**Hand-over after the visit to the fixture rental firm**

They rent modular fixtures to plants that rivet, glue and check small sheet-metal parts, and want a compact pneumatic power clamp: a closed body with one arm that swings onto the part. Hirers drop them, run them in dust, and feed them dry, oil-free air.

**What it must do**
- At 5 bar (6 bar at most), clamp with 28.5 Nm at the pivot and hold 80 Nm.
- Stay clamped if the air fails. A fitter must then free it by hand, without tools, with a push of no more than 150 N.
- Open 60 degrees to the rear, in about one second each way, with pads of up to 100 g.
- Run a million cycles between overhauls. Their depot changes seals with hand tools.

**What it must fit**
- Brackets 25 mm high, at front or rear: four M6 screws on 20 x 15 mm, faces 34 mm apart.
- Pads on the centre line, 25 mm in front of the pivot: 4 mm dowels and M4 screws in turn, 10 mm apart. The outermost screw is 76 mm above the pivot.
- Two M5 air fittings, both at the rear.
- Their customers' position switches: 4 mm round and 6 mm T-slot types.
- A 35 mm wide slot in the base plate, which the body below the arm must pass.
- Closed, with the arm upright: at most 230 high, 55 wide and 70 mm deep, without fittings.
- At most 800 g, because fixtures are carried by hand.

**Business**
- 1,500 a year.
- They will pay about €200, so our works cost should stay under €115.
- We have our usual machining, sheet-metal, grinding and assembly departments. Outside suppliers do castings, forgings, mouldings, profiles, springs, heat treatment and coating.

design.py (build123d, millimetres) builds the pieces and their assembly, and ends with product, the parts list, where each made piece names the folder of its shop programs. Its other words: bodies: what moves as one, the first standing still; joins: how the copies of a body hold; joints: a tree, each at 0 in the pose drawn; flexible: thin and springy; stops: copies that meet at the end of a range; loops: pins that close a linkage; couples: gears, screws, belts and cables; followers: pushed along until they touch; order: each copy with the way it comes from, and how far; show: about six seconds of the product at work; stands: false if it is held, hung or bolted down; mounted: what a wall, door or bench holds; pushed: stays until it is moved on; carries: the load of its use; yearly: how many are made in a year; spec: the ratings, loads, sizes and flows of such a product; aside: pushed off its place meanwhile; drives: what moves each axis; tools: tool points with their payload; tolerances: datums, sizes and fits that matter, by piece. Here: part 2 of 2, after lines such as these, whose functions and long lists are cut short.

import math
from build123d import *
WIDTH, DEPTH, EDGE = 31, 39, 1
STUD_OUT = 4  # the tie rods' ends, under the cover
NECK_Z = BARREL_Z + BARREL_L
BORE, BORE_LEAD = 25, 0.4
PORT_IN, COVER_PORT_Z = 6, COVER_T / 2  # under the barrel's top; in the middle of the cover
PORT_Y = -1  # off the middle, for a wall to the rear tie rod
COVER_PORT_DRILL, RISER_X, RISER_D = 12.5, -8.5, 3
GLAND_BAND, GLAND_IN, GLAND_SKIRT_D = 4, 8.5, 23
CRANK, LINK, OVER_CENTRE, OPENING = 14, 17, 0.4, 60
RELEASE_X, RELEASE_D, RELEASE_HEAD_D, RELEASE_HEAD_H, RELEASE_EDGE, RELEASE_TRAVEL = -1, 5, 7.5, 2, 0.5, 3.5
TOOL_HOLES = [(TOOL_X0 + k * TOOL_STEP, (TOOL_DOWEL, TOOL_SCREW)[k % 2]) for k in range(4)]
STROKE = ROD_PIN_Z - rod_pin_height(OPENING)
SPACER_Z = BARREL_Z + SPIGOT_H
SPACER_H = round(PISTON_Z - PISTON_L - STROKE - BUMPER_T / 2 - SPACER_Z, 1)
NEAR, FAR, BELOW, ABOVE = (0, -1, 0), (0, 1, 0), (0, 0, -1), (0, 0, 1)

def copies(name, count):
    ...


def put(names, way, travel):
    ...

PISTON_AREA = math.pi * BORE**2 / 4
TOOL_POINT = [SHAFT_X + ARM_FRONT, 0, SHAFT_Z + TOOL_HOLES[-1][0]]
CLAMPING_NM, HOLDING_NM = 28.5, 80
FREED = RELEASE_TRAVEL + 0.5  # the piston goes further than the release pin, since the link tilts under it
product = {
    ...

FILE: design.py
    "stops": [
        {"joint": "piston", "at": 0, "between": ["Clevis-1", "Closed stop-1"]},
        {"joint": "piston", "at": -STROKE, "between": ["Piston-1", "Bumper-1"]},
        {"joint": "release", "at": -RELEASE_TRAVEL, "between": ["Release pin-1", "Far shell-1"]},
    ],
    # Closing force at 5 and 6 bar, one stroke a second; it opens with a tenth less, for the rod's area
    "drives": [{"joint": "piston", "by": ["Barrel-1", "Piston-1"], "rated": round(0.5 * PISTON_AREA), "peak": round(0.6 * PISTON_AREA), "speed": round(STROKE)}],
    "tools": [{"on": "Arm-1", "at": TOOL_POINT, "payload_kg": 0.1}],
    # Air: 5 bar, 6 at most, from the machine's 5/2 valve through a throttle at each M5 port; the lower port closes, the upper one opens.
    # The machine's stop button dumps the air; a closed clamp stays locked past its dead point.
    # Nothing in it is electric. Reed switches are sold apart: they slide into the barrel's slots and sense the piston's magnet.
    # Grease for life (lithium, NLGI 2, 3 g) goes on needles, pins, bushes, track and the crank's cheeks before the head is closed, and on bore and seals.
    "order": [
        {"group": "piston", "steps": [{"put": ["Piston-1"]}, put("Magnet-1", ABOVE, 15), put("Piston seal-1", ABOVE, 10), put("Wear ring-1", BELOW, 10)]},
        {"group": "gland", "steps": [{"put": ["Gland-1"]}, put("Rod seal-1", ABOVE, 15), put("Rod bush-1", ABOVE, 12), put("Cylinder O-ring-1", BELOW, 12)]},
        *[{"group": f"roller {k}", "steps": [{"put": [f"Roller-{k}"]}, put(f"Needle set-{k}", NEAR, 8)]} for k in (1, 2)],
        {"group": "pin", "steps": [{"put": ["Clevis pin-1"]}, put("@roller 1", NEAR, 25)]},
        {"group": "crank", "steps": [{"put": ["Crank shaft-1"]}, put("Pin bush-1", FAR, 8), put("Pin bush-2", NEAR, 8)]},
        # Both pins are pressed in and the far roller lies behind the pin's head, so that nothing drops out of the linkage when it is laid into the far shell
        {"group": "linkage", "steps": [{"put": ["Clevis-1"]}, put("Piston rod-1", BELOW, 15), put("Link-1", ABOVE, 15), put("@pin", FAR, 20),
                                       put("@crank", (1, 0, 0), 20), put("Crank pin-1", NEAR, 18), put("@gland", BELOW, 35)]},
        {"group": "release", "steps": [{"put": ["Closed stop-1"]}, put("Pin O-ring-1", ABOVE, 5), put("Release pin-1", ABOVE, 12),
                                       {**put("Pin clip-1", (-1, 0, 0), 12), "aside": {"Closed stop-1": [0, 0, RELEASE_TRAVEL], "Pin O-ring-1": [0, 0, RELEASE_TRAVEL]}}]},
        {"group": "near shell", "steps": [{"put": ["Near shell-1"]}, put("Shaft bush-2", FAR, 20), put("Guide rail-2", FAR, 15)]},
        {"group": "cover", "steps": [{"put": ["End cover-1"]}, put("Cylinder O-ring-2", ABOVE, 6), put("Opening spacer-1", ABOVE, 10), put("Bumper-1", ABOVE, 5)]},
        {"put": ["Far shell-1"]}, put("Shaft bush-1", NEAR, 20), put("Guide rail-1", NEAR, 15), put(copies("Dowel", 2), NEAR, 12), put("Guide plate-1", NEAR, 15),
        put("@linkage", NEAR, 35), put("@release", NEAR, 25), put("@roller 2", NEAR, 10), put("Pin washer-1", NEAR, 5),
        put("@near shell", NEAR, 35), put(copies("Shell screw", 2), NEAR, 30),
        # The piston is tightened through the open barrel, while the closed head keeps the rod from turning; no seal crosses a port
        put(copies("Tie rod", 3), BELOW, 15), put("Barrel-1", BELOW, 85), put("@piston", BELOW, 75), put("@cover", BELOW, 40), put(copies("Tie nut", 3), BELOW, 10),
        put("Arm-1", ABOVE, 45), put(copies("Cap", 2), BELOW, 10), put(copies("Cap screw", 4), BELOW, 16),
    ],
    "show": [{"move": {"piston": -STROKE}, "seconds": 1}, {"move": {"piston": -STROKE}, "seconds": 0.4}, {"move": {"piston": 0}, "seconds": 1}, {"move": {"piston": 0}, "seconds": 0.6},
             {"move": {"piston": -FREED, "release": -RELEASE_TRAVEL}, "seconds": 0.7}, {"move": {"piston": -STROKE}, "seconds": 1},
             {"move": {"piston": -STROKE}, "seconds": 0.3}, {"move": {"piston": -FREED}, "seconds": 0.8}, {"move": {"piston": 0, "release": 0}, "seconds": 0.3}],
    "stands": False,
    "mounted": ["Far shell-1", "Near shell-1"],
    "carries": [{"on": ["Arm-1"], "newtons": round(CLAMPING_NM * 1000 / TOOL_HOLES[-1][0]), "way": [-1, 0, 0]}],
    "spec": {
        "grams": 660,  # with the arm
        # Of the piston's 245 N, the toggle needs 155 N to wind arm and linkage up by half a degree to 28.5 Nm and pass its dead point
        # (friction 0.1 in the bushes, 0.01 on the needles, 20 N in the seals). Opening takes 123 N of 220; at 41 Nm, where closing stalls, 169 N.
        # It gives that torque only next to the dead point, not over the whole travel, and about 4 Nm at mid-stroke
        "work": [{"drive": "piston", "by": "fluid", "out": "arm", "travel": OPENING, "newtons": CLAMPING_NM * 1000, "rated": round(0.5 * PISTON_AREA)}],
        "loads": [{"on": "Arm-1", "newtons": round(HOLDING_NM * 1000 / TOOL_HOLES[-1][0]), "way": [-1, 0, 0], "at": TOOL_POINT}, {"in": "Barrel-1", "bar": 6}],
        "mates": [["Barrel-1", "M5"], ["End cover-1", "M5"], ["Far shell-1", "M6"], ["Near shell-1", "M6"]],
        "flows": [
            {"of": "air", "bar": 6, "in": [1 - DEPTH / 2, PORT_Y, STUD_OUT + COVER_PORT_Z], "out": [RISER_X, PORT_Y, SPACER_Z + SPACER_H / 2], "bore": 2},
            {"of": "air", "bar": 6, "in": [1 - DEPTH / 2, PORT_Y, NECK_Z - PORT_IN], "out": [(BORE + GLAND_SKIRT_D) / 4, 0, NECK_Z - GLAND_IN], "bore": 0.8},
        ],
    },
}
